We want our own sewer inspection crawler: a small driven, steerable tractor that carries a pan-and-rotate camera down the pipe on a cable. Our buyers are the firms that build inspection vans. They fit it to their own winch, console and software, so whatever crews swap or break has to come off in the van with hand tools. Plan on 300 a year. It's a premium product: spend money where it keeps water out or a crew working, not elsewhere.

It works in pipes of 200 mm clear bore. Keep the camera within 15 mm of the pipe's centre, and 40 mm clear over the invert for silt and stones. No longer than 750 mm, so that it can lie down in a manhole, and 12 kg at most, as one person lowers it on a rope; rate the lifting point for 200 N. It should do 10 m a minute and pull 60 N of cable. The camera has to look at least 100 degrees to either side, go round a pipe joint in 12 seconds, and keep going round without having to unwind. When it bumps an offset joint, it should give way and come back in line by itself. IP68, which for us means 5 m of water.

The cable is fixed: 300 m long, 10 mm across, PUR jacket, aramid braid, two 1 mm² power cores, a CAN pair and a video pair. The console feeds 57 V into it; the crawler itself is a 48 V, 60 W device. Stuck crawlers get hauled out by the cable, so it must take 1,000 N straight back. While lowering, the cable runs straight up the shaft. And crews must be able to find the crawler from the street with an ordinary 33 kHz locator.

# The design

**What a 200 mm bore leaves**

The pipe settles the outline. I take four tyres of 130 mm, 132 mm over their outer faces. Their shoulders are arcs of 11.6 mm radius about points 53.5 mm out and 53.4 mm above and below the axles, so they need a circle of 2 × (75.6 + 11.6) = 174 mm. In a 200 mm bore the axles then ride 17 mm under the pipe's centre. With the camera's axis 6 mm over the axles, the camera sits 11 mm low. A motorised lift would take out those 11 mm, but adds a sealed drive the brief doesn't need.

For steering I compare a steered front axle with driving the two sides at different speeds. Turned by 15 degrees, a wheel moves the 118 mm edge of its inner face 15 mm sideways. That face stands 39.5 mm from the middle, so the body there would have to shrink from 32.5 to about 24 mm half width. The motors and gears need that room, so it steers by its sides.

**Pull comes from weight**

If wet rubber grips at 0.6, then 60 N of pull needs 100 N of weight, or 10.2 kg. The limit is 12 kg. So the body, lid and side covers are brass, chrome-plated: aluminium has under a third of its density and would throw grip away. I plan on 10.5 kg.

Each side has a 24 V gearmotor of 22 mm lying lengthwise, with a 111:1 head and a 2:1 bevel pair. At 25 mN m and 55 % efficiency, 0.025 × 111 × 2 × 0.55 gives 3 N m a side. That is 46 N at the tread, or 92 N for both. 6,600 rpm gives 30 rpm at the wheels, or 12 m a minute.

A chain could join the axles of a side, but it stretches, and its tensioner would sit inside a sealed room. I use seven spur gears of module 1 and 26 teeth in a row, which just spans the 156 mm wheelbase. If one wheel takes all 3 N m, the teeth carry 3 / 0.013 = 230 N, or about 120 MPa at the root over 5.5 mm of face. The bevel mesh pushes 290 N across its pinion. The pinion therefore has two bearings of its own, the nearer loaded with 520 N of its 840, and the gearhead gives only torque.

The axles are 10 mm, in hardened stainless steel. The whole crawler on one wheel pushes it up with 103 N, 16 mm outside the hub's seat, and the sloping pipe wall pushes it inward with 78 N, 63 mm below the axle. The two work against each other, so the bending is worst at that seat: 4.9 less 1.6 N m is 3.3 N m, or 36 MPa round the hub screw's hole. Even trebled by notches, that is under half the 250 or so this steel bears in endless bending.

**Both ends must hinge**

The cable runs level in the pipe and upright in the shaft. A stiff tail would bend it at its exit, so the plug hangs on two crossed pivots: 45 degrees to each side and 90 degrees up. A ball joint would be shorter, but its ball fills the middle. Here the fold's two stub pins and their bushes leave 7 mm between them, where a 3.5 mm hose with the wires passes.

A 1,000 N haul goes through metal, not through contacts. The braid is potted in a 23 mm cone, which the pull wedges tighter. The upper swivel pin takes 760 N at 3.3 mm under its jaw: 2.5 N m on an 8 mm pin is 50 MPa. The two M5 screws of the rear block take about 600 N each.

The front joint has the same pivots. Sideways, a spring plunger pushes the camera back with 20 N × 12.5 mm = 0.25 N m, against 0.13 of friction. Upward, the head's own weight brings it back, with 0.4 N m when level and still 0.4 × cos 60° = 0.2 N m at full fold. Disc springs like the plug's would hold it up there with 1.4 N m of friction. Wave washers of 25 N rub with only 2 × 0.18 × 25 N × 5.5 mm = 0.05 N m, so the head sinks back onto its stop. The price is that so little friction hardly damps it, and it may hop at pipe joints.

**A head that never unwinds**

A coiled cable allows a few turns and then has to be run back, so a six-way slip ring carries supply, CAN and video. The shell turns on a crossed roller bearing. The crawler's weight on the nose puts 103 N × 96 mm = 10 N m on it, and it is rated for 34.

Two 8 mm gearmotors, each good for 0.08 N m, drive rotation through 67:12 and pan through 44:12. After losses I count on 0.35 and 0.2 N m. Weight asks little: a 0.47 kg head 5 mm out of balance needs 0.02 N m. Seal friction takes the rest and has to be measured. Slip clutches at 0.55 and 0.28 N m protect the small gears when something turns the head from outside. The first puts 0.099 N m on a gearhead that bears 0.1, so its slip must be measured.

The lens block pans in a fork between two trunnions, 120 degrees each way. One trunnion is driven; nine fine wires pass through the other. Lamps sit beside the lens and in the fork's tips. Fork, shell and lens block are anodised aluminium, which keeps the overhung mass low.

**Keeping water out**

Body and head are filled with dry air at 2 bar absolute. At 5 m the water stands at 1.5, so a leak blows outward. Each axle has two X-rings that seal both ways, with a V-ring against grit outside. The camera's rotary seals also hold both ways. Most static joints have O-rings; lamps and laser are bonded or potted in.

**Supply and wiring**

At 1.2 A the cable's 600 m of copper lose about 13 V, which leaves 44 V. Stranded cores at their permitted 19.5 ohms a km and 40 degrees leave about 40, as the converter then draws 1.3 A, so the power board must make 24 V from 40 to 57. Two motors at 0.85 A and the head at 0.3 A draw 48 W, about 53 W before the converter. If a dead crawler is hauled back, its motors generate; a diode clamps the rail and the controller shorts the windings.

Each joint's wires run in a closed hose, potted into the socket at one end and a gland at the other. Socket, hose and gland come out as one spare. A battery sonde sits in a plastic sleeve on the plug.

**Making, building, servicing**

At 300 a year, tools for cast housings don't pay, so nearly everything is milled or turned. That asks for pocket corners a cutter can reach, 5.5 to 6 mm in the motor bay, and for bearing seats cut in one set-up. Tyres are vulcanised onto their discs, thin flat plates are laser-cut, and the guard over the head's gears is printed in nylon.

Pins, bearings and cross shafts go into the housing first, then the motors with their brackets, idlers, axles and side covers. Both joints follow with their looms, then boards and lid. The head is built apart, closed and filled. Wheels, camera and plug go on last and come off first: two M6 screws a wheel, one wing screw for the camera, one round nut for the plug.

**Against the brief**

- Bore: met, 174 mm needed. Camera height: met, 11 mm off centre.
- Clear over the invert: met, 51 mm at worst, with the head rolled so that the lens block's ears point down.
- Length: met, about 660 mm with the kink guard. Mass: met, 10.5 kg planned.
- Speed: met, 12 m a minute. Pull: the drives give 92 N; 60 N needs a grip of 0.58 on a flat floor and 0.46 in the round pipe, to be tested in slime.
- Pan: met, 120 degrees each way. Once round: 10.3 s at 35 degrees a second, to be tested with the seals run in. Endless turning: met.
- Giving way: sideways it yields up to 23 degrees, and on a level crawler the spring has 0.12 N m over friction to straighten the hose, to be tested; when it leans about 14 degrees in the pipe, the head's weight takes all of that, so the plungers must be stiffer. Upward it yields up to 60 degrees, where 0.2 N m of weight against 0.05 of friction leaves 0.15 to bend the hose and bring the head back onto its stop; hopping and the hose's stiffness have to be tested.
- Lifting point: met; 200 N puts about 285 N on the M3 stay screw, or 57 MPa, against 210 at yield for the softest stainless screws.
- Cable up the shaft: the plug folds 90 degrees, enough for a level crawler. On the rope alone it hangs tail down, as the hook sits 67 mm ahead of the middle; the cable must hold up the tail with about 30 N, or the hook must move back.
- Haul: the metal holds 1,000 N, with about 100 MPa at the worst notch, in the rear link's upper eye, against 205 at yield; the potted braid needs a pull test.
- IP68 at 5 m: to be tested on every unit. Supply: met by the sum above, 53 of 60 W.
- Locating: the sonde sends at 33 kHz, but lies 0.53 m behind the lens, which the crew must add. Range to be tested.
- Van service: met for wheels, camera and plug; a loom means opening the lid. Cost: not costed.
- Console and software: open, CAN commands and video format have to be agreed with the buyers.

Two more weak spots remain. The pan wires twist 120 degrees over 26 mm, or 4,600 degrees a metre, against about 5,400 that I allow them, so they are a wear part, whose life has to be tested. And nothing here is designed for explosive atmospheres. Sewer gas can ignite, so an engraved steel plate, bonded to the lid between hook and fill valve, carries a warning that the manual must repeat: only into sewers that are ventilated and measured free of such gas, with the meter running throughout and the supply cut if it alarms. Whether the buyers can work within that is still to be asked; if not, it needs an explosion-protected design.

design.py (build123d, millimetres) builds the pieces and their assembly, and ends with product, the parts list, where each made piece names the folder of its shop programs. Its other words: bodies: what moves as one, the first standing still; joins: how the copies of a body hold; joints: a tree, each at 0 in the pose drawn; stops: copies that meet at the end of a range; couples: gears, screws, belts and cables; followers: pushed along until they touch; rolls: how it runs on the floor; order: each copy with the way it comes from, and how far; show: about six seconds of the product at work; along: threaded on before the wire is fixed; yearly: how many are made in a year; spec: the ratings, loads, sizes and flows of such a product; drives: what moves each axis; tools: tool points with their payload; harnesses: wires and cables with their ends, holds and runs, cut to length. Part 1 of 4:

FILE: design.py
"""Sewer inspection crawler: a four-wheel skid-steered tractor with a pan-and-rotate camera and a hinged cable plug."""
from math import acos, asin, atan2, cos, degrees, hypot, pi, radians, sin, sqrt, tan

from build123d import *


PITCH = {1.6: 0.35, 2: 0.4, 2.5: 0.45, 3: 0.5, 4: 0.7, 5: 0.8, 6: 1.0}  # ISO 261 coarse threads
CLEAR = {1.6: 1.8, 2: 2.2, 2.5: 2.7, 3: 3.4, 4: 4.5, 5: 5.5, 6: 6.6}  # ISO 273 clearance holes
PRESS = 0.02  # interference of dowels and of the axle bearings' seats; smaller bearings take half
CORD, GROOVE_W, GROOVE_D = 1.5, 2.0, 1.15  # O-ring cord, squeezed 23 %

# ---- Tractor body. X across, Y to the rear, heights from the line of the axles.
AXLE_Z, WHEELBASE = 65, 156
BELLY, DECK, ROOF = -19, 25, 42
HALF_W, HALF_L, LID_HALF_L = 32.5, 106, 98
ROOF_HALF = [(HALF_W, DECK), (HALF_W, DECK + 0.8), (26, 30), (26, 33.5), (10, ROOF)]
BAY_FLOOR, BAY_X, BEVEL_BAY_X, BAY_END, LEDGE_Y, LEDGE_Z, DUCT_X = -14.5, 23, 20, 91, 66, 15, 11
LID_ROOM, LID_SEAL = (42, 164, 7), (50, 188, 8)
LID_SCREWS, LID_SEAT = [(x, y) for x in (29, -29) for y in (-84, -26, 26, 84)], 27
HOOK_SCREWS, HOOK_FOOT, HOOK_T = (-30, 8), (11, 4.5, -62.5, 18), 4  # foot: width, height, front, rear
HOOK_BLADE = [(-43, 0), (-43, 4.5), (-47, 7), (-50, 18.5, 7), (-79, 18.5, 7), (-79, 7.5, 1), (-72, 7.5, 1), (-72, 12, 2), (-62.5, 12, 2), (-62.5, 0)]
HOOK_STAY_Y, FACE_SEAL, VALVE_Y, VALVE_WELL = -56, (6, 0.75), 87, (13.5, 7.5)  # pocket of O-ring 4 x 1 and valve well: diameter, depth
WARNING_PLATE, WARNING_Y = (18, 56, 0.5), 49  # width, length, thickness; on the flat between hook and valve
# Each loom leaves the hull through a gland that an O-ring seals and a clip holds from inside; socket, loom and gland are one spare part
LOOM_Y, LOOM_D, GLAND_D, GLAND_L, GLAND_SHANK, GLAND_CUP = 4, 3.5, 8, 8, 6, (4.8, 6.5)
LINK_WAY, LINER_D, LINER_L, LINER_AT = 8.5, 9.5, 4.9, 7  # nylon bushes line the loom's way through each link, and let its gland pass
GLAND_SEAL_AT, GLAND_CLIP_AT, GLAND_ROOTS = -3, BAY_END - HALF_L - 0.85, (3.22, 2.5)
GLAND = [(GLAND_CUP[0] / 2, 0), (3.68, 0), (3.98, -0.3), *[(r, GLAND_SEAL_AT + z) for r, z in ((3.98, 0.75), (GLAND_ROOTS[0], 0.75), (GLAND_ROOTS[0], -0.75), (3.98, -0.75))], (3.98, 0.3 - GLAND_L), (3.68, -GLAND_L), (2.97, -GLAND_L),
         *[(r, GLAND_CLIP_AT + z) for r, z in ((2.97, 0.8), (GLAND_ROOTS[1], 0.8), (GLAND_ROOTS[1], 0), (2.97, 0), (2.97, -0.9), (2.67, -1.2), (2, -1.2), (1.7, -0.9))], (1.7, -GLAND_CUP[1]), (GLAND_CUP[0] / 2, -GLAND_CUP[1])]

# ---- Wheel drive, alike on both sides. X along the body, Y up, Z outward from the middle
MODULE, TEETH, GEAR_W, BACKLASH = 1, 26, 5.5, 0.08
GEAR_PITCH = MODULE * TEETH
AXLES, CROSS_AT = (WHEELBASE / 2, -WHEELBASE / 2), 2 * GEAR_PITCH
IDLERS = [k * GEAR_PITCH for k in (1, 0, -1, -2)]
GEAR_FLOOR, GEAR_ROOM_R, COVER_SEAL_R, END_FLOAT = 26, 14.5, 16.5, 0.2
SHOULDER_SPAN = HALF_W - GEAR_FLOOR - END_FLOAT  # of each shaft, between its two bearings
COVER_T, COVER_RIB, COVER_BOSS, COVER_SCREW_Y = 3, 6.5, 7.5, 15.5
COVER_DOWELS, JACK_HOLES, COVER_DOWEL_D, COVER_DOWEL_IN = [(93, 14), (-93, -14)], [(93, -14), (-93, 14)], 3, 5
# Two X-rings a shaft seal both ways, with grease between them; a V-ring on the cover's nose bears on the hub and keeps grit from them.
SEAL_NOSE_D, SEAL_NOSE_END, SEAL_BORE, AXLE_GROOVE, AXLE_SEALS = 16, 11.6, 10.2, (12.65, 1.7), (7.8, 10.1)
SLIP = 0.005  # taken off the radius of the journals that the cover's bearings slide onto (g6)
COVER_SCREWS = [((k + 0.5) * GEAR_PITCH, y) for k in range(-3, 3) for y in (COVER_SCREW_Y, -COVER_SCREW_Y)]
BEVEL_MODULE, BEVEL_TEETH, BEVEL_FACE, BEVEL_SEAT, BEVEL_HEX, BEVEL_HEX_PLAY = 1, (13, 26), 4.8, (15.3, 19.7), 6, 0.14
MOTOR_OFFSET, MOTOR_FACE, MOTOR_D, MOTOR_L, MOTOR_SHAFT = 11.25, 22, 22, 80, (2, 1.5)
# At 3 N m the mesh puts 290 N across the pinion, and 520 N on the nearer of its two bearings 6800 (static rating 840 N); the gearhead gives only torque.
MOTOR_PLATE_H, MOTOR_PLATE_T, PINION_BEARINGS = 28.6, 2.5, (3.3, 10.8)  # from the gearhead's face
BRACKET_END = PINION_BEARINGS[1] + 5
MOTOR_SCREWS = [(8.5 * cos(radians(a)), 8.5 * sin(radians(a))) for a in (0, 120, 240)]
BRACKET_SCREWS, BRACKET_SCREW_AT, BRACKET_BOARD_AT, MOTOR_PLATE_SCREWS = (10.5, -10.5), 7, 11, [(-7.8, 11.5), (-7.8, -11.5)]
HUB_AT, HUB_D, HUB_T, HUB_WEB, HUB_HEX, AXLE_CONE = 44.5, 42, 7.5, 5.5, 8, 1.25  # the 20 degree cone leads the seals on, and seats the hub
TIP_R = MODULE * (TEETH + 2) / 2
# Turned pieces are half sections of (radius, z).
AXLE = [(0, -6), (4.5, -6), (5, -5.5), (5, 0), (6.5, 0), (6.5, 0.5), (TIP_R, 0.5), (TIP_R, 0.5 + GEAR_W), (6.5, 0.5 + GEAR_W), (6.5, SHOULDER_SPAN),
        (5 - SLIP, SHOULDER_SPAN), (5 - SLIP, HUB_AT - GEAR_FLOOR), (4.55, HUB_AT - GEAR_FLOOR + AXLE_CONE), (4.55, 23.3), (4.05, 23.8), (0, 23.8)]
CROSS_SHAFT = [(0, -10.5), (3, -10.5), (3.4, -10.1), (3.4, -6.3), (3.7, -6.3), (4, -6), (4, END_FLOAT), (5.2, END_FLOAT), (5.2, 0.5), (TIP_R, 0.5), (TIP_R, 0.5 + GEAR_W), (5.2, 0.5 + GEAR_W), (5.2, 6.5), (4 - SLIP, 6.5), (4 - SLIP, 11), (3.6, 11.4), (0, 11.4)]
IDLER_RECESS = 0.8
IDLER = [(5.5, 0), (TIP_R, 0), (TIP_R, GEAR_W), (4.3, GEAR_W), (4, GEAR_W - 0.3), (4, IDLER_RECESS + 0.3), (4.3, IDLER_RECESS), (5.5, IDLER_RECESS)]
# The pin is pressed in up to its collar, which squares it; its tip has 0.06 of play in the cover.
IDLER_PIN = [(0, -2.9), (2.8, -2.9), (3.015, -2.6), (3.015, 0), (5, 0), (5, 1), (3, 1), (3, 6.4), (2.97, 6.6), (2.97, 10), (2.6, 11), (0, 11)]
IDLER_BUSH = [(3.04, 0), (4.015, 0), (4.015, 5), (3.8, 5.3), (3.3, 5.3), (3.04, 5)]  # the bore closes by 0.03 as it is pressed in
PINION_SPACER = [(8.3, PINION_BEARINGS[0] + 5), (9.45, PINION_BEARINGS[0] + 5), (9.45, PINION_BEARINGS[1]), (8.3, PINION_BEARINGS[1])]
HUB = [(4, 1.6), (4.55, 1.6), (4.55, AXLE_CONE), (5, 0), (HUB_D / 2 - 0.53, 0), (HUB_D / 2 - 0.03, 0.5), (HUB_D / 2 - 0.03, HUB_T - 0.8), (HUB_D / 2 - 0.83, HUB_T), (5.5, HUB_T), (5.5, HUB_WEB), (4, HUB_WEB)]

# ---- Wheel, from its inner face outward
WHEEL_AT, WHEEL_W, FLANGE_R, FACE_R, CROWN_Z = 39.5, 26.5, 59, 49, 14
WHEEL_SEAT = HUB_AT + HUB_T - WHEEL_AT
WHEEL_PCD, WELL_D, WELL_FLOOR, WELL_MOUTH = 30, 11, 16.5, (15, 12)
RIM = [(52, 2.5), (46, 21), (46, 24)]
WHEEL_DISC = [(HUB_D / 2 + 1, 0), (FLANGE_R - 0.4, 0), (FLANGE_R, 0.4), (FLANGE_R, 2.5), *RIM, (FACE_R, 24), (FACE_R, WHEEL_W - 0.6), (FACE_R - 0.6, WHEEL_W), (5, WHEEL_W), (4.5, WHEEL_W - 0.5), (4.5, WHEEL_SEAT), (HUB_D / 2, WHEEL_SEAT), (HUB_D / 2, 1)]
TREAD = [(FLANGE_R, 2.5), (63.4, 7.5), (AXLE_Z, CROWN_Z), (61.6, 22.2), (53.4, 25.6)]
TYRE_SEAM, SEAM_TURN = (0.8, 0.3), 75  # width and depth of the joint line across the tread
AXLE_TURN, HUB_TURNS = 5.5 * 360 / TEETH, (-60, 60, 60, -60)

# ---- Swivel-and-fold joints, alike at both ends. Y up, Z outward from the end of the housing.
JOINT_Y, SWIVEL_AT = 6, 9
NOSE_R, NOSE_TIP, NOSE_FLARE, NOSE_BEVEL, NOSE_SCREWS, NOSE_SEAT = 28, 20, 45, (9, 6), [(19.5, 30.5), (-19.5, 30.5)], -3
BLOCK_HALF_W, WINDOW_X, WINDOW_TOP, JAMB_Z = 31.5, 17.5, 14.5, 11
REAR_SETBACK, REAR_FACE, REAR_SWELL = 7, 12, 16.5  # the rear block is thicker, so that the plug swings 45 degrees clear of the wheels
BLOCK_SCREWS, BLOCK_SEATS, BLOCK_WELL = [(23.3, 3), (-23.3, 3)], (3.5, 5.5), 10  # seats: front, rear
SKID_TOP, SKID_T, SKID_L, SKID_SCREWS = -12.5, 4.5, 32, [(21.5, 5.5), (-21.5, 5.5)]
PIVOT_D, BUSH_D, EAR_T, NECK_R, NECK_TOP, SPRING_H = 8, 10, 4, 8, 12.45, 1.25  # pressed to 1.05, a wave washer gives 25 N and a disc spring 720
PIVOT_BUSH = [(4.04, 0), (7, 0), (7, 1), (5.015, 1), (5.015, 4.6), (4.8, 5), (4.04, 5)]
FRONT_REACH, REAR_REACH, SHOULDERS = 24, 33, (9, 18.3)  # from the swivel axis to the fold axis, and to the back of the clevis
PLUNGERS, PLUNGER_REACH, PLUNGER_STROKE = [(12.5, 3), (-12.5, 3)], 12, 5
# The front link's hub has two lobes a side, over and under the plunger; they stop the swivel on the housing, and each lower one guides a sprung shoe.
LOBE_AT, LOBE_R, LOBE_UNDER, NECK_FLOOR = (13.5, -0.5), 3.3, -6, -1.5
SHOE_D, SHOE_T, SHOE_STEM, SHOE_H = 6, 1, 3, 10.8
SHOE = [(0, 0), (SHOE_D / 2 - 0.3, 0), (SHOE_D / 2, 0.3), (SHOE_D / 2, SHOE_T), (SHOE_STEM / 2 - 0.04, SHOE_T), (SHOE_STEM / 2 - 0.04, SHOE_H - 0.4), (SHOE_STEM / 2 - 0.44, SHOE_H), (0, SHOE_H)]
COIL_D, COIL_WIRE, COIL_TURNS, COIL_FREE, COIL_FITTED = 5.4, 0.6, 3, 7.5, LOBE_UNDER - SKID_TOP - SHOE_T  # 3.4 N a mm, 7 N as fitted
CHEEK_X, CHEEK_R, CHEEK_BORE, CLEVIS_X, TONGUE_X, TONGUE_R = 14, 15, 16.5, 9.5, 7.45, 12
PIVOT_COVER = [(0, -2.5), (11.3, -2.5), (12, -1.8), (17.6, -1.8), (17.6, 0), (CHEEK_BORE / 2 - 0.01, 0), (CHEEK_BORE / 2 - 0.01, 4.2), (8.05, CHEEK_X - CLEVIS_X), (3.99, CHEEK_X - CLEVIS_X), (3.99, 9.5), (3.5, 10), (0, 10)]
EAR_AT, EAR_ANGLE = 14, 50
FRONT_FOLD, REAR_FOLD = 60, 90
RING_R, RING_AT, SOCKET_END, LOCK_AT, MARK_ANGLE, MARK_DEPTH = 16, 16, 27, 23, 130, 0.3
TONGUE_RELIEF = [(13.9, 0), (13.9, 3.5, 5.2), (RING_R + 1, 9), (RING_R + 1, 0)]  # clears the front block's nose at full fold and full swivel
# Both plugs are keyed 7.3 mm before home; the ground contact meets at 3.7, the others at 2.7
# Each seals under its flange, on the last 0.35 mm; until then air and water leave by the keyway, which lies at the bottom; the air shut in pushes back with 10 N at most
SOCKET_D, SOCKET_FLOOR, SLOT_END, POT_D, FACE_GLAND_R, CABLE_END = 20, 17, 8, 9, 12, 35
KEY_D, KEY_L, KEY_AT, KEY_Y, KEYWAY_R, KEYWAY_SHORT = 2.5, 12, 12.5, -8.6, 7.2, 1.7
INSERT_D, INSERT_L, INSERT_SEAT, RIB_D, RIB_AT, MATE_GAP = 12.5, 7, 3, 3.2, 5.4, 0.2
INSERT_BACK = SOCKET_FLOOR - INSERT_SEAT
PLUG_NOSE, PLUG_INSERT_BACK = SOCKET_FLOOR + MATE_GAP, INSERT_BACK + 2 * INSERT_L + MATE_GAP
SOCKET_BORE = [(INSERT_D / 2, SOCKET_FLOOR), (INSERT_D / 2, INSERT_BACK), (POT_D / 2, INSERT_BACK), (POT_D / 2, 6.5), (0, 6.5)]
PLUG_BORE = [(5.25, PLUG_INSERT_BACK), (INSERT_D / 2, PLUG_INSERT_BACK), (INSERT_D / 2, 21.3), (6.55, 21), (8, 21), (8, PLUG_NOSE), (9.4, PLUG_NOSE), (9.98, PLUG_NOSE + 1)]  # the hollow nose shrouds the contacts and cushions the air
MOUTH = [(FACE_GLAND_R, 0), (FACE_GLAND_R, -GROOVE_D), (10.2, -GROOVE_D), (SOCKET_D / 2, -GROOVE_D - 0.5)]
CAMERA_SOCKET = [(0, -TONGUE_R), (RING_R, -TONGUE_R), (RING_R, 25.5), (14.5, SOCKET_END), *[(r, SOCKET_END + z) for r, z in MOUTH], (SOCKET_D / 2, SOCKET_FLOOR), *SOCKET_BORE]
CABLE_SOCKET = [(0, -TONGUE_R), (RING_R, -TONGUE_R), (RING_R, 23), (12.9, 23), (12.9, 26), (14, 26), (14, CABLE_END - 1), (13, CABLE_END), *[(r, CABLE_END + z) for r, z in MOUTH], (SOCKET_D / 2, SOCKET_FLOOR), *SOCKET_BORE]  # M28 x 1.5
LOCK_TIP, WING_T, WING_AT, LOCK_GLAND = 8, 3, 9.7, (4.55, 1.5)
LOCK_CONE, LOCK_SEAT_D, LOCK_DRAW = tan(radians(30)), 3.4, 0.2  # the seat lies that far ahead of the screw
LOCK_TIP_R = LOCK_SEAT_D / 2 - LOCK_DRAW - (SOCKET_D / 2 - LOCK_TIP) * LOCK_CONE
LOCK_SCREW = [(0, 0), (LOCK_TIP_R, 0), (2, (2 - LOCK_TIP_R) / LOCK_CONE), (2, 6.5), (1.5, 6.5), (1.5, 8.2), (4.5, 8.2), (4.5, 13), (3.5, 14), (0, 14)]
CONTACTS = [(2.6 * cos(radians(a)), 2.6 * sin(radians(a))) for a in range(0, 360, 60)]

# ---- Cable plug, Z from the rear fold axis
PLUG_END, TAIL_END, TETHER_D, BOOT_D = 129, 185, 10, 13
ANCHOR, JACKET_END, JACKET_SEALS, CORES_D = [(3.75, PLUG_END + 13), (6.3, PLUG_END - 10)], PLUG_END + 15, (173.5, 169), 5.6
SHELL_FLATS, TAIL_FLATS = (19, 43, 52), (19, 131, 140)  # across, from, to
JACKET_GROOVES = [(r, z + s * GROOVE_W / 2) for z in JACKET_SEALS for r, s in ((5.1, 1), (TETHER_D / 2 + GROOVE_D, 1), (TETHER_D / 2 + GROOVE_D, -1), (5.1, -1))]
PLUG_SHELL = [*PLUG_BORE, (9.98, CABLE_END), (12.9, CABLE_END), (12.9, 38), (11, 38), (11, PLUG_END - 0.5), (10.5, PLUG_END), (8.7, PLUG_END), (8.45, PLUG_END - 0.3), (8.45, PLUG_END - 2), (8, PLUG_END - 2), (8, PLUG_END - 12), (7.5, PLUG_END - 12), (7.5, 42), (5.25, 42)]
PLUG_NUT = [(14, 25), (15.7, 25), (16.5, 25.8), (16.5, 40.2), (15.7, 41), (11.1, 41), (11.1, 38), (14.2, 38), (14.2, 35), (14, 35)]
TAIL = [*JACKET_GROOVES, (5.1, JACKET_END), (ANCHOR[0][0], JACKET_END), *ANCHOR, (7.3, PLUG_END - 10), (8, PLUG_END - 9.3), (8, PLUG_END - 2), (7.3, PLUG_END - 2), (7.3, PLUG_END), (10.5, PLUG_END), (10.5, 162), (9.7, 163), (9.7, 168), (9.2, 168), (9.2, 170), (9.7, 170), (9.7, 174), (8.8, 175), (8.8, TAIL_END - 1), (7.8, TAIL_END), (BOOT_D / 2, TAIL_END), (BOOT_D / 2, TAIL_END - 8), (5.1, TAIL_END - 8)]
SLEEVE_R, SLEEVE_RISE, SLEEVE_FROM, SLEEVE_TO, HOOD_TO, HOOD_UNDER, SLEEVE_SCREW = 20, 18, 53, 125, 146, 11.5, 120
SONDE_Y, SONDE_D, SONDE_L = 24.5, 18, 60
BOOT_PATH = [(0, TAIL_END - 8), (0, TAIL_END + 12), (4.5, TAIL_END + 43)]

# ---- Camera. Y up, Z forward from the seam between the rear shell and the fork.
HEAD_AT, HEAD_R, LENS_HALF_H, PAN_AT, PAN_POSE, PAN_RANGE = 59, 30, 14, 43.5, 22, 120
GAP, ARM_TOP, SLOT_FLOOR, SLOT_FLAT, SLOT_CORNER, WALL_AT, TUB_END, ARM_END = 14.5, 19.5, 5.5, 4.3, 13.5, 2, 61, 64
ROOM, ROOM_LOW = (41, 35, 4), -13.5
# Each arm is a tub with a level rim; its cover presses an O-ring of cord 1 on that rim
RIM_TOP, RIM_W, RIM_GLAND, COVER_ROOF, GEAR_WAY_TOP, BED_FLOOR, BED_END = 24.5, 1.6, 0.75, 27.5, 22.2, 15.8, 36.7
# The covers close round the arms down to the slot's edge, and run from the rear shell's lip to the lamp caps.
ARM_HALF_W, ARM_R, SKIRT_STEP, LIP_R, LIP_END, COVER_PLAY = 21.2, 29, (GAP + 0.8, 15), 29, 2.2, 0.1
# The crawler's weight across the nose is 10 N m at the crossed-roller bearing, which is rated for 34
ROLL_BEARING, SUN_FACE, SUN_W, SHELL_STEP, SHELL_REAR, SPANNER_R = (-22.5, -14.5), -8.2, 2.5, -10.9, -29.5, 22.5
SEAL_TRACK_R, SPINDLE_GROOVE, SPINDLE_SEALS, SPINDLE_FLANGE = 12.5, (29.9, 2.2), (-27.6, -24.7), -30  # two seals that hold both ways
SPINDLE = [*[(r, z - HEAD_AT) for r, z in (*PLUG_BORE, (9.98, SOCKET_END))], (14.5, -32), (15, -31.5), (15, SPINDLE_FLANGE), (SEAL_TRACK_R, SPINDLE_FLANGE), (SEAL_TRACK_R, -23.6), (12, ROLL_BEARING[0]), (10, ROLL_BEARING[0]),
           (10, -12), (9.6, -12), (9.6, -11.2), (10, -11.2), (10, SUN_FACE - 0.4), (9.6, SUN_FACE), (6.55, SUN_FACE), (INSERT_D / 2, SUN_FACE - 0.5), (INSERT_D / 2, SUN_FACE - 13), (5.25, SUN_FACE - 13)]  # M20 x 0.5
SHELL_GROOVES = [(r, z + s * SPINDLE_GROOVE[1] / 2) for z in reversed(SPINDLE_SEALS) for r, s in ((12.65, 1), (SPINDLE_GROOVE[0] / 2, 1), (SPINDLE_GROOVE[0] / 2, -1), (12.65, -1))]
REAR_SHELL = [(12.65, SHELL_REAR), (17, SHELL_REAR), (HEAD_R, -4), (HEAD_R, LIP_END), (LIP_R, LIP_END), (LIP_R, -0.15), (27.5, -0.15), (27.25, -0.5), (27.25, -2.3), (26.5, -2.3), (26.5, -6.2), (26.6, -6.2), (26.6, -7.3), (25, -7.3), (25, SHELL_STEP),
              (19, SHELL_STEP), (19, -14.3), (19.1, -14.3), (19.1, -15.4), (18.005, -15.4), (18.005, ROLL_BEARING[0]), (16, ROLL_BEARING[0]), (15.7, -22.8), (12.65, -22.8), *SHELL_GROOVES]
FORK = [(0, -6), (26.1, -6), (26.5, -5.6), (26.5, -2.5), (26.1, -2.5), (26.1, 0), (LIP_R - 0.15, 0), (LIP_R - 0.15, LIP_END), (HEAD_R, LIP_END),
        (HEAD_R, SKIRT_STEP[1] + 3), (ARM_R, SKIRT_STEP[1] + 3), (ARM_R, ARM_END), (0, ARM_END)]  # spigot M53 x 0.5
BEARING_RING = [(15, ROLL_BEARING[1]), (18.65, ROLL_BEARING[1]), (19, ROLL_BEARING[1] + 0.35), (19, -11.2), (15, -11.2)]  # M38 x 0.5
# Slip clutch of the rotation: the sun gear sits on the nut's sleeve, and a wave spring presses it on the nut's flange; 2 x 0.2 x 110 N x 12.6 mm = 0.55 N m
SUN_NUT_AT, NUT_FLANGE, SUN_BORE_R, PEG_R = ROLL_BEARING[1] + 1.5, SUN_FACE - 1, 11.25, 12.6
SPINDLE_NUT = [(10.1, SUN_NUT_AT), (SUN_BORE_R - 0.025, SUN_NUT_AT), (SUN_BORE_R - 0.025, NUT_FLANGE), (14.5, NUT_FLANGE), (14.5, SUN_FACE), (10, SUN_FACE), (10, -11.4), (10.1, -11.4)]
ARM_SCREWS, ARM_SEAT = [(x, z) for x in (16, -16) for z in (9.5, 58)], 22
PLATE_X, SLOT_PLATE = 23.9, (9, 7.6, 1.5)
CAP_R, CAP_SCREWS, CAP_SEAT, TIP_FLOOR, TIP_WIRE_Y, TIP_WIRE_D = 36.5, [(19, 19.3), (-19, 19.3)], 22, 24, 19, 3  # Z from the pan axis
TIP_BOARD, TIP_BOARD_Y = (18, 5.4, 1.6), 20.6
# Every lamp's wires are potted where they leave the head, so its window bears none of the fill; it lies in an elastic joint, which heat shears by 0.05.
SEALANT, PAIR_D = 0.5, 1.4
# Camera drives
FINE_MODULE, PINION_TEETH, PINION_SHIFT, SUN_TEETH, PAN_IDLER_TEETH, PAN_TEETH, FINE_BACKLASH = 0.5, 12, 0.3, 67, 34, 44, 0.05
PINION_R = FINE_MODULE * (PINION_TEETH / 2 + 1 + PINION_SHIFT)
SUN_R = FINE_MODULE * (SUN_TEETH / 2 + 1 - PINION_SHIFT)
SMALL_MOTOR_D, GEARHEAD_L, CAN_L, ENCODER_L, ENCODER_FLAT, NOSE_L, SMALL_SHAFT = 8, 13.3, 16.7, 6.6, 2, 2, (0.75, 0.55)  # shaft: radius, and its flat from the axis
SMALL_MOTOR_L = GEARHEAD_L + CAN_L + ENCODER_L
NOSE_THREAD, JOURNAL_D = (5.5, NOSE_L + 0.8), 5  # M5.5 x 0.5 for the gearhead's nose; beyond it the same bore carries the pinion
ROLL_TURN, ROLL_MOTOR_Z, LUG_R, ROLL_BUSH_D = -96, -2, 5.6, 9
ROLL_MOTOR = tuple(FINE_MODULE * (PINION_TEETH + SUN_TEETH) / 2 * trig(radians(ROLL_TURN)) for trig in (cos, sin))
PAN_IDLERS = [PAN_AT - FINE_MODULE * ((PAN_TEETH + PAN_IDLER_TEETH) / 2 + k * PAN_IDLER_TEETH) for k in (0, 1)]
PAN_MESH, PAN_MESH_ANGLE = FINE_MODULE * ((PINION_TEETH + PAN_IDLER_TEETH) / 2 + PINION_SHIFT), 4 * 360 / PAN_IDLER_TEETH
PAN_MOTOR = (PAN_MESH * sin(radians(PAN_MESH_ANGLE)), 15, PAN_IDLERS[1] - PAN_MESH * cos(radians(PAN_MESH_ANGLE)))
PAN_BED, PAN_BED_DEPTH = (3.9, -22.5, 11.8, GEAR_WAY_TOP), 2.5
SUN_GEAR = [(SUN_BORE_R, SUN_FACE - SUN_W), (SUN_R, SUN_FACE - SUN_W), (SUN_R, SUN_FACE), (14.7, SUN_FACE), (14.7, NUT_FLANGE), (SUN_BORE_R + 0.25, NUT_FLANGE), (SUN_BORE_R, NUT_FLANGE - 0.25)]
ROLL_PINION = [(0.5, 2.3), (2.2, 2.3), (2.48, 2.6), (2.48, 6.2), (PINION_R, 6.2), (PINION_R, 8.6), (0.9, 8.6), (0.9, 6.2), (0.5, 6.2)]
ROLL_BUSH = [(JOURNAL_D / 2, -8), (5, -8), (5, -6), (4.1, -6), (4.1, -5.2), (ROLL_BUSH_D / 2, -5.2), (ROLL_BUSH_D / 2, ROLL_MOTOR_Z - 0.35), (ROLL_BUSH_D / 2 - 0.35, ROLL_MOTOR_Z), (JOURNAL_D / 2, ROLL_MOTOR_Z)]  # M9 x 0.5
PAN_PINION = [(0.5, 2.3), (2.2, 2.3), (2.48, 2.6), (2.48, 4.6), (PINION_R, 4.6), (PINION_R, 6.7), (0.5, 6.7)]
PAN_IDLER = [(1.5, 0.05), (2.5, 0.05), (2.5, 0.3), (9, 0.3), (9, 2.2), (1.5, 2.2)]
PAN_PIN = [(0, -4.5), (1, -4.5), (1.235, -4.1), (1.235, 0), (1.48, 0), (1.48, 2.3), (2.5, 2.3), (2.5, 3.1), (0, 3.1)]
# The trunnions slide through their bearings and an O-ring up to the lens block's face; a set screw holds each by its flat.
PAN_FLOAT, TRUNNION_SCREW_Y, TRUNNION_FLAT, TRUNNION_SEAL_Y, TRUNNION_GROOVE = 0.3, 10.2, 3.1, 12.5, (8.55, 1.3)
TRUNNION_HEAD = ARM_TOP + PAN_FLOAT / 2
TRUNNION = [(3.1, 8.1), (3.485, 8.7), (3.485, LENS_HALF_H), (3.85, LENS_HALF_H), (3.99, LENS_HALF_H + 0.4), (3.99, TRUNNION_HEAD), (4.55, TRUNNION_HEAD), (4.55, ARM_TOP + 0.4)]
# Slip clutch of the pan: a disc spring presses the gear on the trunnion's flange; 0.2 x 150 N x (6.2 + 3.2) mm = 0.28 N m
PAN_FLANGE, PAN_GEAR_TOP, PAN_CLUTCH_TOP = ARM_TOP + 1.2, ARM_TOP + 2.2, ARM_TOP + 2.75
DRIVE_TRUNNION = [(0, 8.1), *TRUNNION, (7, ARM_TOP + 0.4), (7, PAN_FLANGE), (2.98, PAN_FLANGE), (2.98, PAN_CLUTCH_TOP), (0, PAN_CLUTCH_TOP)]
PAN_GEAR = [(3, PAN_FLANGE + 0.25), (3.25, PAN_FLANGE), (7.3, PAN_FLANGE), (7.3, ARM_TOP + 0.3), (11.5, ARM_TOP + 0.3), (11.5, PAN_GEAR_TOP), (3, PAN_GEAR_TOP)]
HOLLOW_TRUNNION = [(2.3, 8.1), *TRUNNION, (5.5, ARM_TOP + 0.4), (5.5, ARM_TOP + 1.6), (3, ARM_TOP + 1.6), (2.3, ARM_TOP + 0.9)]
STOP_R, CHANNEL_FLOOR, TIP_WAY, LOOM_WAY, LOOM_WAY_DEPTH = 8.5, 16.8, (-7.8, 18.4), (-10.8, -21.9, -7.7, -15.8), 8
PAN_BRACKET_SCREWS, HEAD_BOARD_SCREWS, HEAD_BOARD_T = [(16.6, 11), (16, -10.2)], [(-10, 13.7), (-10, -11)], 1
GUARD_AT, GUARD_T, GUARD_R, DOG, DOG_D, DOG_L, GUARD_EYE, ROTOR_STUB = -7.8, 1, 24.6, (16.6, 1.5), 3, 9.5, (-9, 0.5, -5.8), (2.5, 2)
ARM_CLIP, BLOCK_CLIP, CLIP_W = (-8.6, -BED_FLOOR - 2, 18), (-8, 6, -4.5), 4

# ---- Lens block. Z along the line of sight, from the pan axis.
BALL_R, LENS_FRONT, LENS_SPLIT, PANEL_X, WING_Z = 30.5, 25, -7, 12.5, 9
EAR_HALF = [(27.5, -LENS_HALF_H), (36.5, -SLOT_FLAT), (36.5, SLOT_FLAT), (27.5, LENS_HALF_H)]
LASER_X, LASER_Z, LASER_D, LASER_L = -32, 3, 6, 8
LASER_WAY, LASER_WAY_D, LASER_WAY_L, LASER_WAY_ANGLE = (-23.5, 0, -4.4), 2.5, 7, 15  # slanted, so that it leaves the sealing face whole
BEZEL_D, BEZEL_BORE, BEZEL_T, WINDOW_D, WINDOW_T = 22.5, 17, 1.5, 19, 1.5
BEZEL_SCREWS = [(x, y) for x in (7, -7) for y in (10, -10)]
LAMP_SCREW_X, LAMP_SEAT, LAMP_WIRE_X, LAMP_WIRE_D, LAMP_SLEEVE_D = 26.7, 11.5, 21, 3.5, 2.5
LAMP_BOARD = [(14.5, -11.3, 1), (21, -11.3, 1), (23.4, -8.9, 1), (23.4, 8.9, 1), (21, 11.3, 1), (14.5, 11.3, 1)]
LAMP_HOLLOW = [(14.1, -11.8, 1.6), (21.2, -11.8, 1.6), (23.7, -9.2, 1.6), (23.7, 9.2, 1.6), (21.2, 11.8, 1.6), (14.1, 11.8, 1.6)]
BACK_SCREWS, BACK_SEAT, LENS_REAR = [(x, y) for x in (17, -17) for y in (11.2, -11.2)], -9.5, -20
BACK_SHOULDER = (27, -9.5, 6)  # swings past the round corners of the fork's slot
# The back seats metal to metal and squeezes an O-ring of cord 1 by 25 %; its groove goes round the room and the trunnions' screws
LENS_SEAL, LENS_GROOVE = [(3.2, 12.3, 2.5), (7.5, 8.8, 2.5), (24.8, 8.8, 4)], (1.6, 0.75)
LENS_ROOM, MODULE_ROOM, SENSOR_Z, SENSOR_GAP, SENSOR_BOARD, SENSOR_SCREWS = (48, 16), 17, 4.5, 2.3, (36, 15, 1), [(10.5, 4.7), (-10.5, -4.7)]
GAP_PAD, GAP_PAD_AT = (8, 9, 2.5), (14, -2.8)

# ---- Boards in the tractor
BOARD_W, BOARD_FROM, BOARD_TO, BOARD_T = 38, 6, 76, 1.6
BOARD_SCREWS = [(15, 73), (-15, 73), (MOTOR_OFFSET, MOTOR_FACE + BRACKET_BOARD_AT)]

X, Y, Z = Vector(1, 0, 0), Vector(0, 1, 0), Vector(0, 0, 1)
ON_BASE = (Align.CENTER, Align.CENTER, Align.MIN)


# ---------------------------------------------------------------- sketches and features
def level(z):
    return Plane.XY.offset(z)


def plan(y):
    """The X-Z plane at height y; it extrudes downward."""
    return Plane.XZ.offset(-y)


def both_sides(half):
    return [*half, *[(-p[0], *p[1:]) for p in reversed(half)]]


def outline(corners, plane=Plane.XY):
    """A polygon; a third number rounds that corner."""
    with BuildSketch(plane) as sketch:
        with BuildLine():
            Polyline(*[c[:2] for c in corners], close=True)
        make_face()
        for corner in corners:
            if len(corner) == 3:
                fillet(sketch.vertices().sort_by_distance(corner[:2])[0], corner[2])
    return sketch.sketch


def prism(corners, plane, amount, mode=Mode.ADD, both=False):
    extrude(outline(corners, plane), amount, dir=plane.z_dir, both=both, mode=mode)


def rect(x0, y0, x1, y1, r=0):
    return [(x, y, r) if r else (x, y) for x, y in ((x0, y0), (x1, y0), (x1, y1), (x0, y1))]


def centred(w, h, r=0):
    return rect(-w / 2, -h / 2, w / 2, h / 2, r)


def turn(half_section):
    revolve(outline(half_section, Plane.XZ), Axis.Z)


def boss(d, z0, z1, at=((0, 0),), mode=Mode.ADD):
    with Locations(*[(x, y, z0) for x, y in at]):
        Cylinder(d / 2, z1 - z0, align=ON_BASE, mode=mode)


def holes(mouths, way, *steps):
    """Stepped holes; a step is (diameter, depth from the mouth)."""
    for d, depth in steps:
        with Locations(*[Plane(p, z_dir=way) for p in mouths]):
            Cylinder(d / 2, depth, align=ON_BASE, mode=Mode.SUBTRACT)


def tapped(mouths, way, m, reach):
    """Blind threads for screws that go `reach` deep."""
    holes(mouths, way, (m, reach + 1.6 * PITCH[m]), (m - PITCH[m], reach + 3.2 * PITCH[m]))


def countersinks(mouths, way, d):
    with Locations(*[Plane(p, z_dir=way) for p in mouths]):
        Cone(d / 2, d / 8, 3 * d / 8, align=ON_BASE, mode=Mode.SUBTRACT)


def lead_in(mouths, way, d, size=0.3):
    with Locations(*[Plane(p, z_dir=way) for p in mouths]):
        Cone(d / 2 + size, d / 2 - 0.1, size + 0.1, align=ON_BASE, mode=Mode.SUBTRACT)


def polar(r, angle):
    return r * cos(angle), r * sin(angle)


def hexagon(across):
    return [polar(across / sqrt(3), k * pi / 3) for k in range(6)]


def hex_flats(across, z0, z1):
    with BuildSketch(level(z0)) as waste:
        Circle(across)
        RegularPolygon(across / sqrt(3), 6, mode=Mode.SUBTRACT)
    extrude(waste.sketch, z1 - z0, mode=Mode.SUBTRACT)


def spanner_flats(across, z0, z1):
    for s in (1, -1):
        prism(rect(s * across / 2, -across, s * across, across), level(z0), z1 - z0, Mode.SUBTRACT)


def index_line(r, z0, z1):
    """Engraved along a round; the lines on socket and camera meet when the key is in line."""
    x, y = polar(r - MARK_DEPTH, radians(MARK_ANGLE))
    prism(rect(x - 3, y, x, y + 3), level(z0), z1 - z0, Mode.SUBTRACT)


def face_width(half_section):
    """From and to of a gear blank's largest diameter."""
    heights = [z for r, z in half_section if r == max(half_section)[0]]
    return min(heights), max(heights)


def half_tooth(module, teeth, r, shift, backlash):
    """Half the angle that a 20 degree involute tooth takes up at radius r."""
    pressure = radians(20)
    there = acos(min(module * teeth / 2 * cos(pressure) / r, 1))
    return (pi / 2 + 2 * shift * tan(pressure) - backlash / module) / teeth + tan(pressure) - pressure - tan(there) + there


def cut_teeth(blank, module, teeth, backlash, shift=0):
    z0, z1 = face_width(blank)
    root, tip = module * (teeth / 2 - 1.25 + shift), module * (teeth / 2 + 1.05 + shift)
    foot = max(module * teeth / 2 * cos(radians(20)), root + 0.25 * module)
    flank = [(r, pi / teeth - half_tooth(module, teeth, r, shift, backlash)) for r in (foot, (foot + tip) / 2, tip)]
    with BuildSketch() as gap:
        with BuildLine():
            for side in (1, -1):
                ThreePointArc(*[polar(r, side * a) for r, a in flank])
            Polyline(polar(tip, flank[2][1]), (tip + module, 0), polar(tip, -flank[2][1]))
            Polyline(polar(foot, flank[0][1]), polar(root, 0.8 * flank[0][1]), polar(root, -0.8 * flank[0][1]), polar(foot, -flank[0][1]))
        make_face()
    gaps = [Pos(0, 0, z0) * Rot(0, 0, (k + 0.5) * 360 / teeth) * gap.face() for k in range(teeth)]
    extrude(gaps, z1 - z0, dir=Z, mode=Mode.SUBTRACT)


def turned(half_section):
    with BuildPart() as piece:
        turn(half_section)
    return piece.part


def spur_gear(blank, module, teeth, backlash, shift=0):
    with BuildPart() as piece:
        turn(blank)
        cut_teeth(blank, module, teeth, backlash, shift)
    return piece.part


def d_shaft(r, flat, z0, z1, play=0, mode=Mode.ADD):
    with BuildSketch(level(z0)) as section:
        Circle(r + play)
        with Locations((0, flat + play + 1)):
            Rectangle(2 * r, 2, mode=Mode.SUBTRACT)
    extrude(section.sketch, z1 - z0, mode=mode)


def pinion(blank):
    with BuildPart() as piece:
        turn(blank)
        cut_teeth(blank, FINE_MODULE, PINION_TEETH, FINE_BACKLASH, PINION_SHIFT)
        d_shaft(*SMALL_SHAFT, 0, 9, 0.015, Mode.SUBTRACT)
    return piece.part


def gear_track(r, plane):
    """The outline at radius r round the row of seven gears, waisted round the cover screws."""
    reach = hypot(GEAR_PITCH / 2, COVER_SCREW_Y)
    dx, dy = r * GEAR_PITCH / 2 / reach, r * COVER_SCREW_Y / reach
    with BuildSketch(plane) as sketch:
        with BuildLine():
            for side in (1, -1):
                end = side * WHEELBASE / 2
                ThreePointArc((end - side * dx, dy), (end + side * r, 0), (end - side * dx, -dy))
                for x in (CROSS_AT, *IDLERS):
                    ThreePointArc((x - dx, side * dy), (x, side * r), (x + dx, side * dy))
                for x, _ in COVER_SCREWS[::2]:
                    ThreePointArc((x - GEAR_PITCH / 2 + dx, side * dy), (x, side * (COVER_SCREW_Y - reach + r)), (x + GEAR_PITCH / 2 - dx, side * dy))
        make_face()
    return sketch.sketch


# ---------------------------------------------------------------- tractor body
def make_housing():
    with BuildPart() as piece:
        prism(centred(2 * HALF_W, 2 * HALF_L, 1), level(BELLY), DECK - BELLY)
        # Motor bay, cable ducts, board ledges and the lid's seal groove
        wall = [(BAY_X, 40, 5.5), (BEVEL_BAY_X, 43.5)]
        deep = [(DUCT_X, -BAY_END, 5.5), (DUCT_X, -LEDGE_Y), (BAY_X, -LEDGE_Y, 5.5), *wall, (BEVEL_BAY_X, LEDGE_Y + 4, 5.5), (DUCT_X, LEDGE_Y + 4), (DUCT_X, BAY_END, 5.5)]
        shallow = [(BAY_X, -BAY_END, 6), *wall, (BEVEL_BAY_X, BAY_END, 6)]
        for half, floor in ((deep, BAY_FLOOR), (shallow, LEDGE_Z)):
            prism([*half, *[(-p[0], -p[1], *p[2:]) for p in half]], level(floor), DECK - floor, Mode.SUBTRACT)
        with BuildSketch(level(DECK)):
            RectangleRounded(LID_SEAL[0] + GROOVE_W, LID_SEAL[1] + GROOVE_W, LID_SEAL[2] + GROOVE_W / 2)
            RectangleRounded(LID_SEAL[0] - GROOVE_W, LID_SEAL[1] - GROOVE_W, LID_SEAL[2] - GROOVE_W / 2, mode=Mode.SUBTRACT)
        extrude(amount=-GROOVE_D, mode=Mode.SUBTRACT)
        tapped([(x, y, DECK) for x, y in LID_SCREWS], -Z, 3, 6)
        for s in (1, -1):
            tapped([(s * x, s * y, LEDGE_Z) for x, y in BOARD_SCREWS[:2]], -Z, 2.5, 4.4)
            # Gear room with its seal groove and the seats of bearings 6900 and 688
            side = Plane.YZ.offset(s * HALF_W)
            extrude(gear_track(COVER_SEAL_R + GROOVE_W / 2, side) - gear_track(COVER_SEAL_R - GROOVE_W / 2, side), GROOVE_D, dir=-s * X, mode=Mode.SUBTRACT)
            extrude(gear_track(GEAR_ROOM_R, Plane.YZ.offset(s * GEAR_FLOOR)), HALF_W - GEAR_FLOOR, dir=s * X, mode=Mode.SUBTRACT)
            axles, cross, pins = ([(s * GEAR_FLOOR, s * y, 0) for y in row] for row in (AXLES, [CROSS_AT], IDLERS))
            holes(axles, -s * X, (22 - PRESS, 6), (18, 6.6))
            holes(cross, -s * X, (16 - PRESS / 2, 5), (13.5, 7))
            holes(pins, -s * X, (6, 4))
            for mouths, d in ((axles, 22), (cross, 16)):
                lead_in(mouths, -s * X, d)
            bracket = [(s * GEAR_FLOOR, s * (MOTOR_FACE + BRACKET_SCREW_AT), z) for z in BRACKET_SCREWS]
            holes(bracket, -s * X, (CLEAR[3], 4))
            countersinks(bracket, -s * X, 6.72)
            tapped([(s * HALF_W, y, z) for y, z in COVER_SCREWS], -s * X, 3, 5)
            holes([(s * HALF_W, s * y, z) for y, z in COVER_DOWELS], -s * X, (COVER_DOWEL_D - PRESS, COVER_DOWEL_IN), (COVER_DOWEL_D - 0.15, COVER_DOWEL_IN + 0.6))
            # End wall: threads for the joint block, and the seat of the loom's gland
            tapped([(x, s * HALF_L, z) for x, z in BLOCK_SCREWS], -s * Y, 5, 8.5)
            holes([(0, s * HALF_L, LOOM_Y)], -s * Y, (GLAND_D, GLAND_L), (GLAND_SHANK, HALF_L - BAY_END))
            lead_in([(0, s * HALF_L, LOOM_Y)], -s * Y, GLAND_D, 0.5)
        tapped([(x, -HALF_L, z) for x, z in PLUNGERS], Y, 6, PLUNGER_REACH)
    return piece.part


def make_lid():
    with BuildPart() as piece:
        prism(both_sides(ROOF_HALF), Plane.XZ, LID_HALF_L, both=True)
        prism(centred(*LID_ROOM[:2], 8.5), level(DECK), LID_ROOM[2], Mode.SUBTRACT)
        holes([(x, y, ROOF) for x, y in LID_SCREWS], -Z, (6.5, ROOF - LID_SEAT), (CLEAR[3], ROOF - DECK))
        tapped([(0, y, ROOF) for y in HOOK_SCREWS], -Z, 4, 5.5)
        holes([(0, HOOK_STAY_Y, ROOF)], -Z, FACE_SEAL, (CLEAR[3], ROOF - DECK))
        holes([(0, VALVE_Y, ROOF)], -Z, VALVE_WELL, (5, ROOF - DECK))  # M5 port of the fill valve
        for s in (1, -1):
            tapped([(x, s * LID_HALF_L, z) for x, z in NOSE_SCREWS], -s * Y, 5, 9)
    return piece.part


def make_side_cover():
    # Closes a gear room and carries the outer bearings and the shaft seals. A hole and a slot locate it on two dowels; two of its own screws jack it off
    with BuildPart() as piece:
        prism(centred(2 * LID_HALF_L, -2 * BELLY, 8), Plane.XY, COVER_T)
        with BuildSketch() as rib:
            Rectangle(WHEELBASE, 20)
            with Locations(*[(x, 0) for x in AXLES]):
                Circle(14)
            fillet(rib.vertices().filter_by(lambda v: abs(abs(v.Y) - 10) < 0.01), 5.5)
        extrude(amount=COVER_RIB)
        axles = [(x, 0) for x in AXLES]
        boss(28, COVER_RIB, COVER_BOSS, axles)
        boss(SEAL_NOSE_D, COVER_BOSS, SEAL_NOSE_END, axles)
        holes([(*p, 0) for p in axles], Z, (22 - PRESS, 6), (17, 6.25), (SEAL_BORE, SEAL_NOSE_END))
        for z in AXLE_SEALS:
            boss(AXLE_GROOVE[0], z - AXLE_GROOVE[1] / 2, z + AXLE_GROOVE[1] / 2, axles, Mode.SUBTRACT)
        holes([(CROSS_AT, 0, 0)], Z, (16 - PRESS / 2, 5), (13.5, 5.4))
        holes([(x, 0, 0) for x in IDLERS], Z, (6, 4.7), (5.8, 5.3))
        lead_in([(*p, 0) for p in axles], Z, 22)
        lead_in([(CROSS_AT, 0, 0)], Z, 16)
        lead_in([(x, 0, 0) for x in IDLERS], Z, 6)
        for d, places in ((CLEAR[3], COVER_SCREWS), (3, JACK_HOLES), (COVER_DOWEL_D + 0.02, COVER_DOWELS[:1])):
            boss(d, 0, COVER_T, places, Mode.SUBTRACT)
        with BuildSketch():
            with Locations(COVER_DOWELS[1]):
                SlotCenterToCenter(0.8, COVER_DOWEL_D + 0.03, rotation=degrees(atan2(*reversed(COVER_DOWELS[0]))))
        extrude(amount=COVER_T, mode=Mode.SUBTRACT)
    return piece.part


def make_loom_gland():
    return turned(GLAND)

def make_lowering_hook():
    width, height, front, rear = HOOK_FOOT
    with BuildPart() as piece:
        prism(rect(-width / 2, front, width / 2, rear, 3.4), Plane.XY, height)
        prism(HOOK_BLADE, Plane.YZ, HOOK_T / 2, both=True)
        mouths = [(0, y, height) for y in HOOK_SCREWS]
        holes(mouths, -Z, (CLEAR[4], height))
        countersinks(mouths, -Z, 8.96)
        tapped([(0, HOOK_STAY_Y, 0)], Z, 3, 4)  # takes the rope's pull right under the blade
    return piece.part


# ---------------------------------------------------------------- wheel drive
def make_motor_bracket():
    # Stands on the floor of the bay; holds the bevel pinion's bearings and, on a pad, one end of a board
    with BuildPart() as piece:
        prism(rect(-MOTOR_D / 2, -MOTOR_PLATE_H / 2, BAY_X - MOTOR_OFFSET, -BAY_FLOOR, 1), level(MOTOR_PLATE_T), BRACKET_END - MOTOR_PLATE_T)
        with Locations(Plane((0, -LEDGE_Z, BRACKET_BOARD_AT), z_dir=Y)):
            Cylinder(3, 1, align=ON_BASE)
        holes([(0, 0, BRACKET_END)], -Z, (19 - PRESS / 2, BRACKET_END - PINION_BEARINGS[0]), (16.5, BRACKET_END))
        lead_in([(0, 0, BRACKET_END)], -Z, 19)
        tapped([(*p, MOTOR_PLATE_T) for p in MOTOR_PLATE_SCREWS], Z, 3, 5.5)
        tapped([(BAY_X - MOTOR_OFFSET, y, BRACKET_SCREW_AT) for y in BRACKET_SCREWS], -X, 3, 5)
        holes([(0, -LEDGE_Z, BRACKET_BOARD_AT)], Y, (2.5, 7))
    return piece.part


def make_motor_plate():
    # Its two screws are tightened once the gearhead's shaft has centred itself in the pinion
    with BuildPart() as piece:
        prism(centred(MOTOR_D, MOTOR_PLATE_H, 1), Plane.XY, MOTOR_PLATE_T)
        boss(10.3, 0, MOTOR_PLATE_T, mode=Mode.SUBTRACT)
        boss(CLEAR[3], 0, MOTOR_PLATE_T, MOTOR_PLATE_SCREWS, Mode.SUBTRACT)
        boss(CLEAR[2], 0, MOTOR_PLATE_T, MOTOR_SCREWS, Mode.SUBTRACT)
        countersinks([(*p, MOTOR_PLATE_T) for p in MOTOR_SCREWS], -Z, 4)
    return piece.part


def make_pinion_spacer():
    return turned(PINION_SPACER)


def make_axle():
    # Stub axle with its gear cut on it
    end = AXLE[-1][1]
    with BuildPart() as piece:
        turn(AXLE)
        cut_teeth(AXLE, MODULE, TEETH, BACKLASH)
        hex_flats(HUB_HEX - 0.04, HUB_AT - GEAR_FLOOR + AXLE_CONE, end)
        tapped([(0, 0, end)], -Z, 5, 8.8)
    return piece.part


def make_cross_shaft():
    # Takes the drive from the bevel wheel into the spur train
    end = CROSS_SHAFT[0][1]
    with BuildPart() as piece:
        turn(CROSS_SHAFT)
        cut_teeth(CROSS_SHAFT, MODULE, TEETH, BACKLASH)
        hex_flats(BEVEL_HEX - BEVEL_HEX_PLAY, end, BEVEL_SEAT[1] - GEAR_FLOOR)
        tapped([(0, 0, end)], Z, 3, 5.3)
    return piece.part


def make_idler():
    return spur_gear(IDLER, MODULE, TEETH, BACKLASH)


def make_idler_pin():
    return turned(IDLER_PIN)


def make_idler_bush():
    return turned(IDLER_BUSH)


def make_hub():
    with BuildPart() as piece:
        turn(HUB)
        prism(hexagon(HUB_HEX + 0.02), Plane.XY, HUB_WEB, Mode.SUBTRACT)
        holes([(s * WHEEL_PCD / 2, 0, 0) for s in (1, -1)], Z, (6, HUB_T))
        holes([(0, s * WHEEL_PCD / 2, 0) for s in (1, -1)], Z, (5 - PRESS, HUB_T))
    return piece.part


def make_wheel_disc():
    screws = [(s * WHEEL_PCD / 2, 0, WHEEL_W) for s in (1, -1)]
    pins = [(0, s * WHEEL_PCD / 2, WHEEL_W) for s in (1, -1)]
    with BuildPart() as piece:
        turn(WHEEL_DISC)
        for mouths, d, mouth in zip((screws, pins), (CLEAR[6], 5.1), WELL_MOUTH):
            holes(mouths, -Z, (WELL_D, WHEEL_W - WELL_FLOOR), (d, WHEEL_W))
            countersinks(mouths, -Z, mouth)
    return piece.part


def tyre_section(inset=0):
    with BuildSketch(Plane.XZ) as sketch:
        with BuildLine():
            tread = [TREAD[0], *[(r - inset, z) for r, z in TREAD[1:-1]], TREAD[-1]]
            ThreePointArc(*tread[:3])
            ThreePointArc(*tread[2:])
            Polyline(TREAD[-1], (FACE_R, TREAD[-1][1]), (FACE_R, RIM[-1][1]), *reversed(RIM), TREAD[0])
        make_face()
    return sketch.sketch


def make_tyre():
    width, depth = TYRE_SEAM
    seam = degrees(width / AXLE_Z)
    with BuildPart() as piece:
        revolve(tyre_section(), Axis.Z, 360 - seam)
        revolve(Rot(0, 0, -seam) * tyre_section(depth), Axis.Z, seam)
    return piece.part


# ---------------------------------------------------------------- swivel-and-fold joints
def round_nose():
    """The plan that the nose cap and the front block share."""
    with BuildSketch(plan(ROOF + 1)) as sketch:
        with BuildLine():
            nose = CenterArc((0, NOSE_TIP - NOSE_R), NOSE_R, NOSE_FLARE, 180 - 2 * NOSE_FLARE)
            Polyline(nose @ 1, nose @ 1 + (nose % 1) * 30, nose @ 0 - (nose % 0) * 30, nose @ 0)
        make_face()
    extrude(sketch.sketch, ROOF - BELLY, dir=-Y, mode=Mode.INTERSECT)


def make_nose_cap():
    seat = LID_HALF_L - HALF_L
    run, drop = NOSE_BEVEL
    with BuildPart() as piece:
        prism(both_sides(ROOF_HALF), level(seat), NOSE_TIP - seat + 1)
        round_nose()
        prism([(ROOF + drop, NOSE_TIP - 2 * run), (ROOF + drop, NOSE_TIP + run), (ROOF - 2 * drop, NOSE_TIP + run)], Plane.YZ, HALF_W, Mode.SUBTRACT, both=True)
        holes([(x, y, NOSE_TIP) for x, y in NOSE_SCREWS], -Z, (9.5, NOSE_TIP - NOSE_SEAT), (CLEAR[5], NOSE_TIP - seat))
    return piece.part


def block_openings(back, seat):
    """A joint block's window, screw wells, pin seat and threads."""
    prism(rect(-WINDOW_X, back, WINDOW_X, NOSE_TIP), plan(WINDOW_TOP), WINDOW_TOP - SKID_TOP, Mode.SUBTRACT)
    holes([(x, y, NOSE_TIP) for x, y in BLOCK_SCREWS], -Z, (BLOCK_WELL, NOSE_TIP - back - seat), (CLEAR[5], NOSE_TIP - back))
    holes([(0, DECK, SWIVEL_AT)], -Y, (PIVOT_D - PRESS, DECK - WINDOW_TOP))
    tapped([(x, SKID_TOP, z) for x, z in SKID_SCREWS], Y, 4, 5.5)


def make_front_block():
    with BuildPart() as piece:
        prism(rect(1 - BLOCK_HALF_W, 0, BLOCK_HALF_W - 1, NOSE_TIP + 1), plan(DECK), DECK - SKID_TOP)
        round_nose()
        prism(rect(-BLOCK_HALF_W, JAMB_Z, BLOCK_HALF_W, NOSE_TIP + 1), plan(WINDOW_TOP), WINDOW_TOP - SKID_TOP, Mode.SUBTRACT)
        block_openings(0, BLOCK_SEATS[0])
    return piece.part


def make_rear_block():
    with BuildPart() as piece:
        prism(both_sides([(BLOCK_HALF_W, -REAR_SETBACK), (BLOCK_HALF_W, REAR_FACE, 7)]), plan(DECK), DECK - SKID_TOP)
        with BuildSketch(plan(DECK)):
            with BuildLine():
                ThreePointArc((-CHEEK_X, REAR_FACE), (0, REAR_SWELL), (CHEEK_X, REAR_FACE))
                Line((CHEEK_X, REAR_FACE), (-CHEEK_X, REAR_FACE))
            make_face()
        extrude(amount=DECK - WINDOW_TOP, dir=-Y)
        block_openings(-REAR_SETBACK, BLOCK_SEATS[1])
    return piece.part


def make_skid_plate():
    under = SKID_TOP - SKID_T
    with BuildPart() as piece:
        prism(both_sides([(BLOCK_HALF_W, 0), (BLOCK_HALF_W, SKID_L, 22)]), plan(SKID_TOP), SKID_T)
        fillet(piece.edges().filter_by(lambda e: e.center().Z > 1 and e.bounding_box().size.Y < 0.1), 1)
        holes([(0, under, SWIVEL_AT)], Y, (PIVOT_D - PRESS, SKID_T))
        mouths = [(x, under, z) for x, z in SKID_SCREWS]
        holes(mouths, Y, (CLEAR[4], SKID_T))
        countersinks(mouths, Y, 8.96)
    return piece.part


def hub_plan(y, back):
    """From the clevis round both lobes and the back of the neck."""
    x, z = LOBE_AT
    fore = atan2(back - z, CHEEK_X - x) - acos(LOBE_R / hypot(back - z, CHEEK_X - x))
    aft = atan2(z, x) - acos((NECK_R - LOBE_R) / hypot(x, z))
    lobe = [Vector(x, z) + Vector(polar(LOBE_R, a)) for a in (fore, 0, aft)]
    with BuildSketch(plan(y)) as sketch:
        with BuildLine():
            Polyline((0, back), (CHEEK_X, back), lobe[0])
            ThreePointArc(*lobe)
            Line(lobe[2], polar(NECK_R, aft))
            RadiusArc(polar(NECK_R, aft), (0, -NECK_R), NECK_R)
            mirror(about=Plane.YZ)
        make_face()
    return sketch.sketch


def link(reach, back, brow, lobes=()):
    """Swivels about Y at the origin; its clevis carries the fold axis `reach` further out, and has the corners `brow` up its back. Lobes are (top, bottom)."""
    top, under, front = JOINT_Y + CHEEK_R, JOINT_Y - CHEEK_R, reach + CHEEK_R
    with BuildPart() as piece:
        prism([(under, back), *brow, (top, front, CHEEK_R), (under, front, 1)], Plane.YZ, CHEEK_X, both=True)
        with BuildSketch(plan(NECK_TOP)):
            Circle(NECK_R)
            Rectangle(2 * NECK_R, back, align=(Align.CENTER, Align.MIN))
        extrude(amount=NECK_TOP - SKID_TOP - 1, dir=-Y)
        for high, low in lobes:
            extrude(hub_plan(high, back), high - low, dir=-Y)
        # The floor and the back of the clevis are the two stops of the fold.
        prism(both_sides([(CLEVIS_X, reach - TONGUE_R, 4.2), (CLEVIS_X, front)]), plan(top), CHEEK_R + TONGUE_R, Mode.SUBTRACT)
        prism(both_sides([(CLEVIS_X, JOINT_Y - TONGUE_R, 4.2), (CLEVIS_X, top)]), level(reach - TONGUE_R), CHEEK_R + TONGUE_R, Mode.SUBTRACT)
        # Bush seats and the loom's way
        prism(rect(NECK_FLOOR, -NECK_R, NECK_TOP - EAR_T, LINER_AT), Plane.YZ, NECK_R, Mode.SUBTRACT, both=True)
        holes([(0, NECK_TOP, 0)], -Y, (BUSH_D, NECK_TOP - SKID_TOP))
        holes([(0, LOOM_Y, reach)], -Z, (LINER_D, reach - LINER_AT + 2.5))
        holes([(CHEEK_X, JOINT_Y, reach)], -X, (CHEEK_BORE, 2 * CHEEK_X))
        dz, dy = polar(EAR_AT, radians(EAR_ANGLE))
        holes([(CHEEK_X, JOINT_Y + s * dy, reach - s * dz) for s in (1, -1)], -X, (2.5, 2 * CHEEK_X))
    return piece.part


def make_front_link():
    """Over the window its cheeks stand back, and pass round the block's nose."""
    back, step, top = SHOULDERS[0], FRONT_REACH - TONGUE_R, JOINT_Y + CHEEK_R
    with BuildPart() as piece:
        add(link(FRONT_REACH, back, [(NECK_TOP, back), (NECK_TOP, step), (top, step, 3)], [(NECK_TOP, NECK_TOP - EAR_T), (NECK_FLOOR, LOBE_UNDER)]))
        prism(both_sides([(CHEEK_X, back), (CHEEK_X, step), (CLEVIS_X, step + 0.8), (CLEVIS_X, FRONT_REACH)]), plan(top), top - NECK_TOP, Mode.SUBTRACT)
        holes([(s * LOBE_AT[0], LOBE_UNDER, LOBE_AT[1]) for s in (1, -1)], Y, (SHOE_STEM, NECK_FLOOR - LOBE_UNDER))
    return piece.part


def make_rear_link():
    return link(REAR_REACH, SHOULDERS[1], [(JOINT_Y + CHEEK_R, SHOULDERS[1], 3)])


def make_damper_shoe():
    return turned(SHOE)
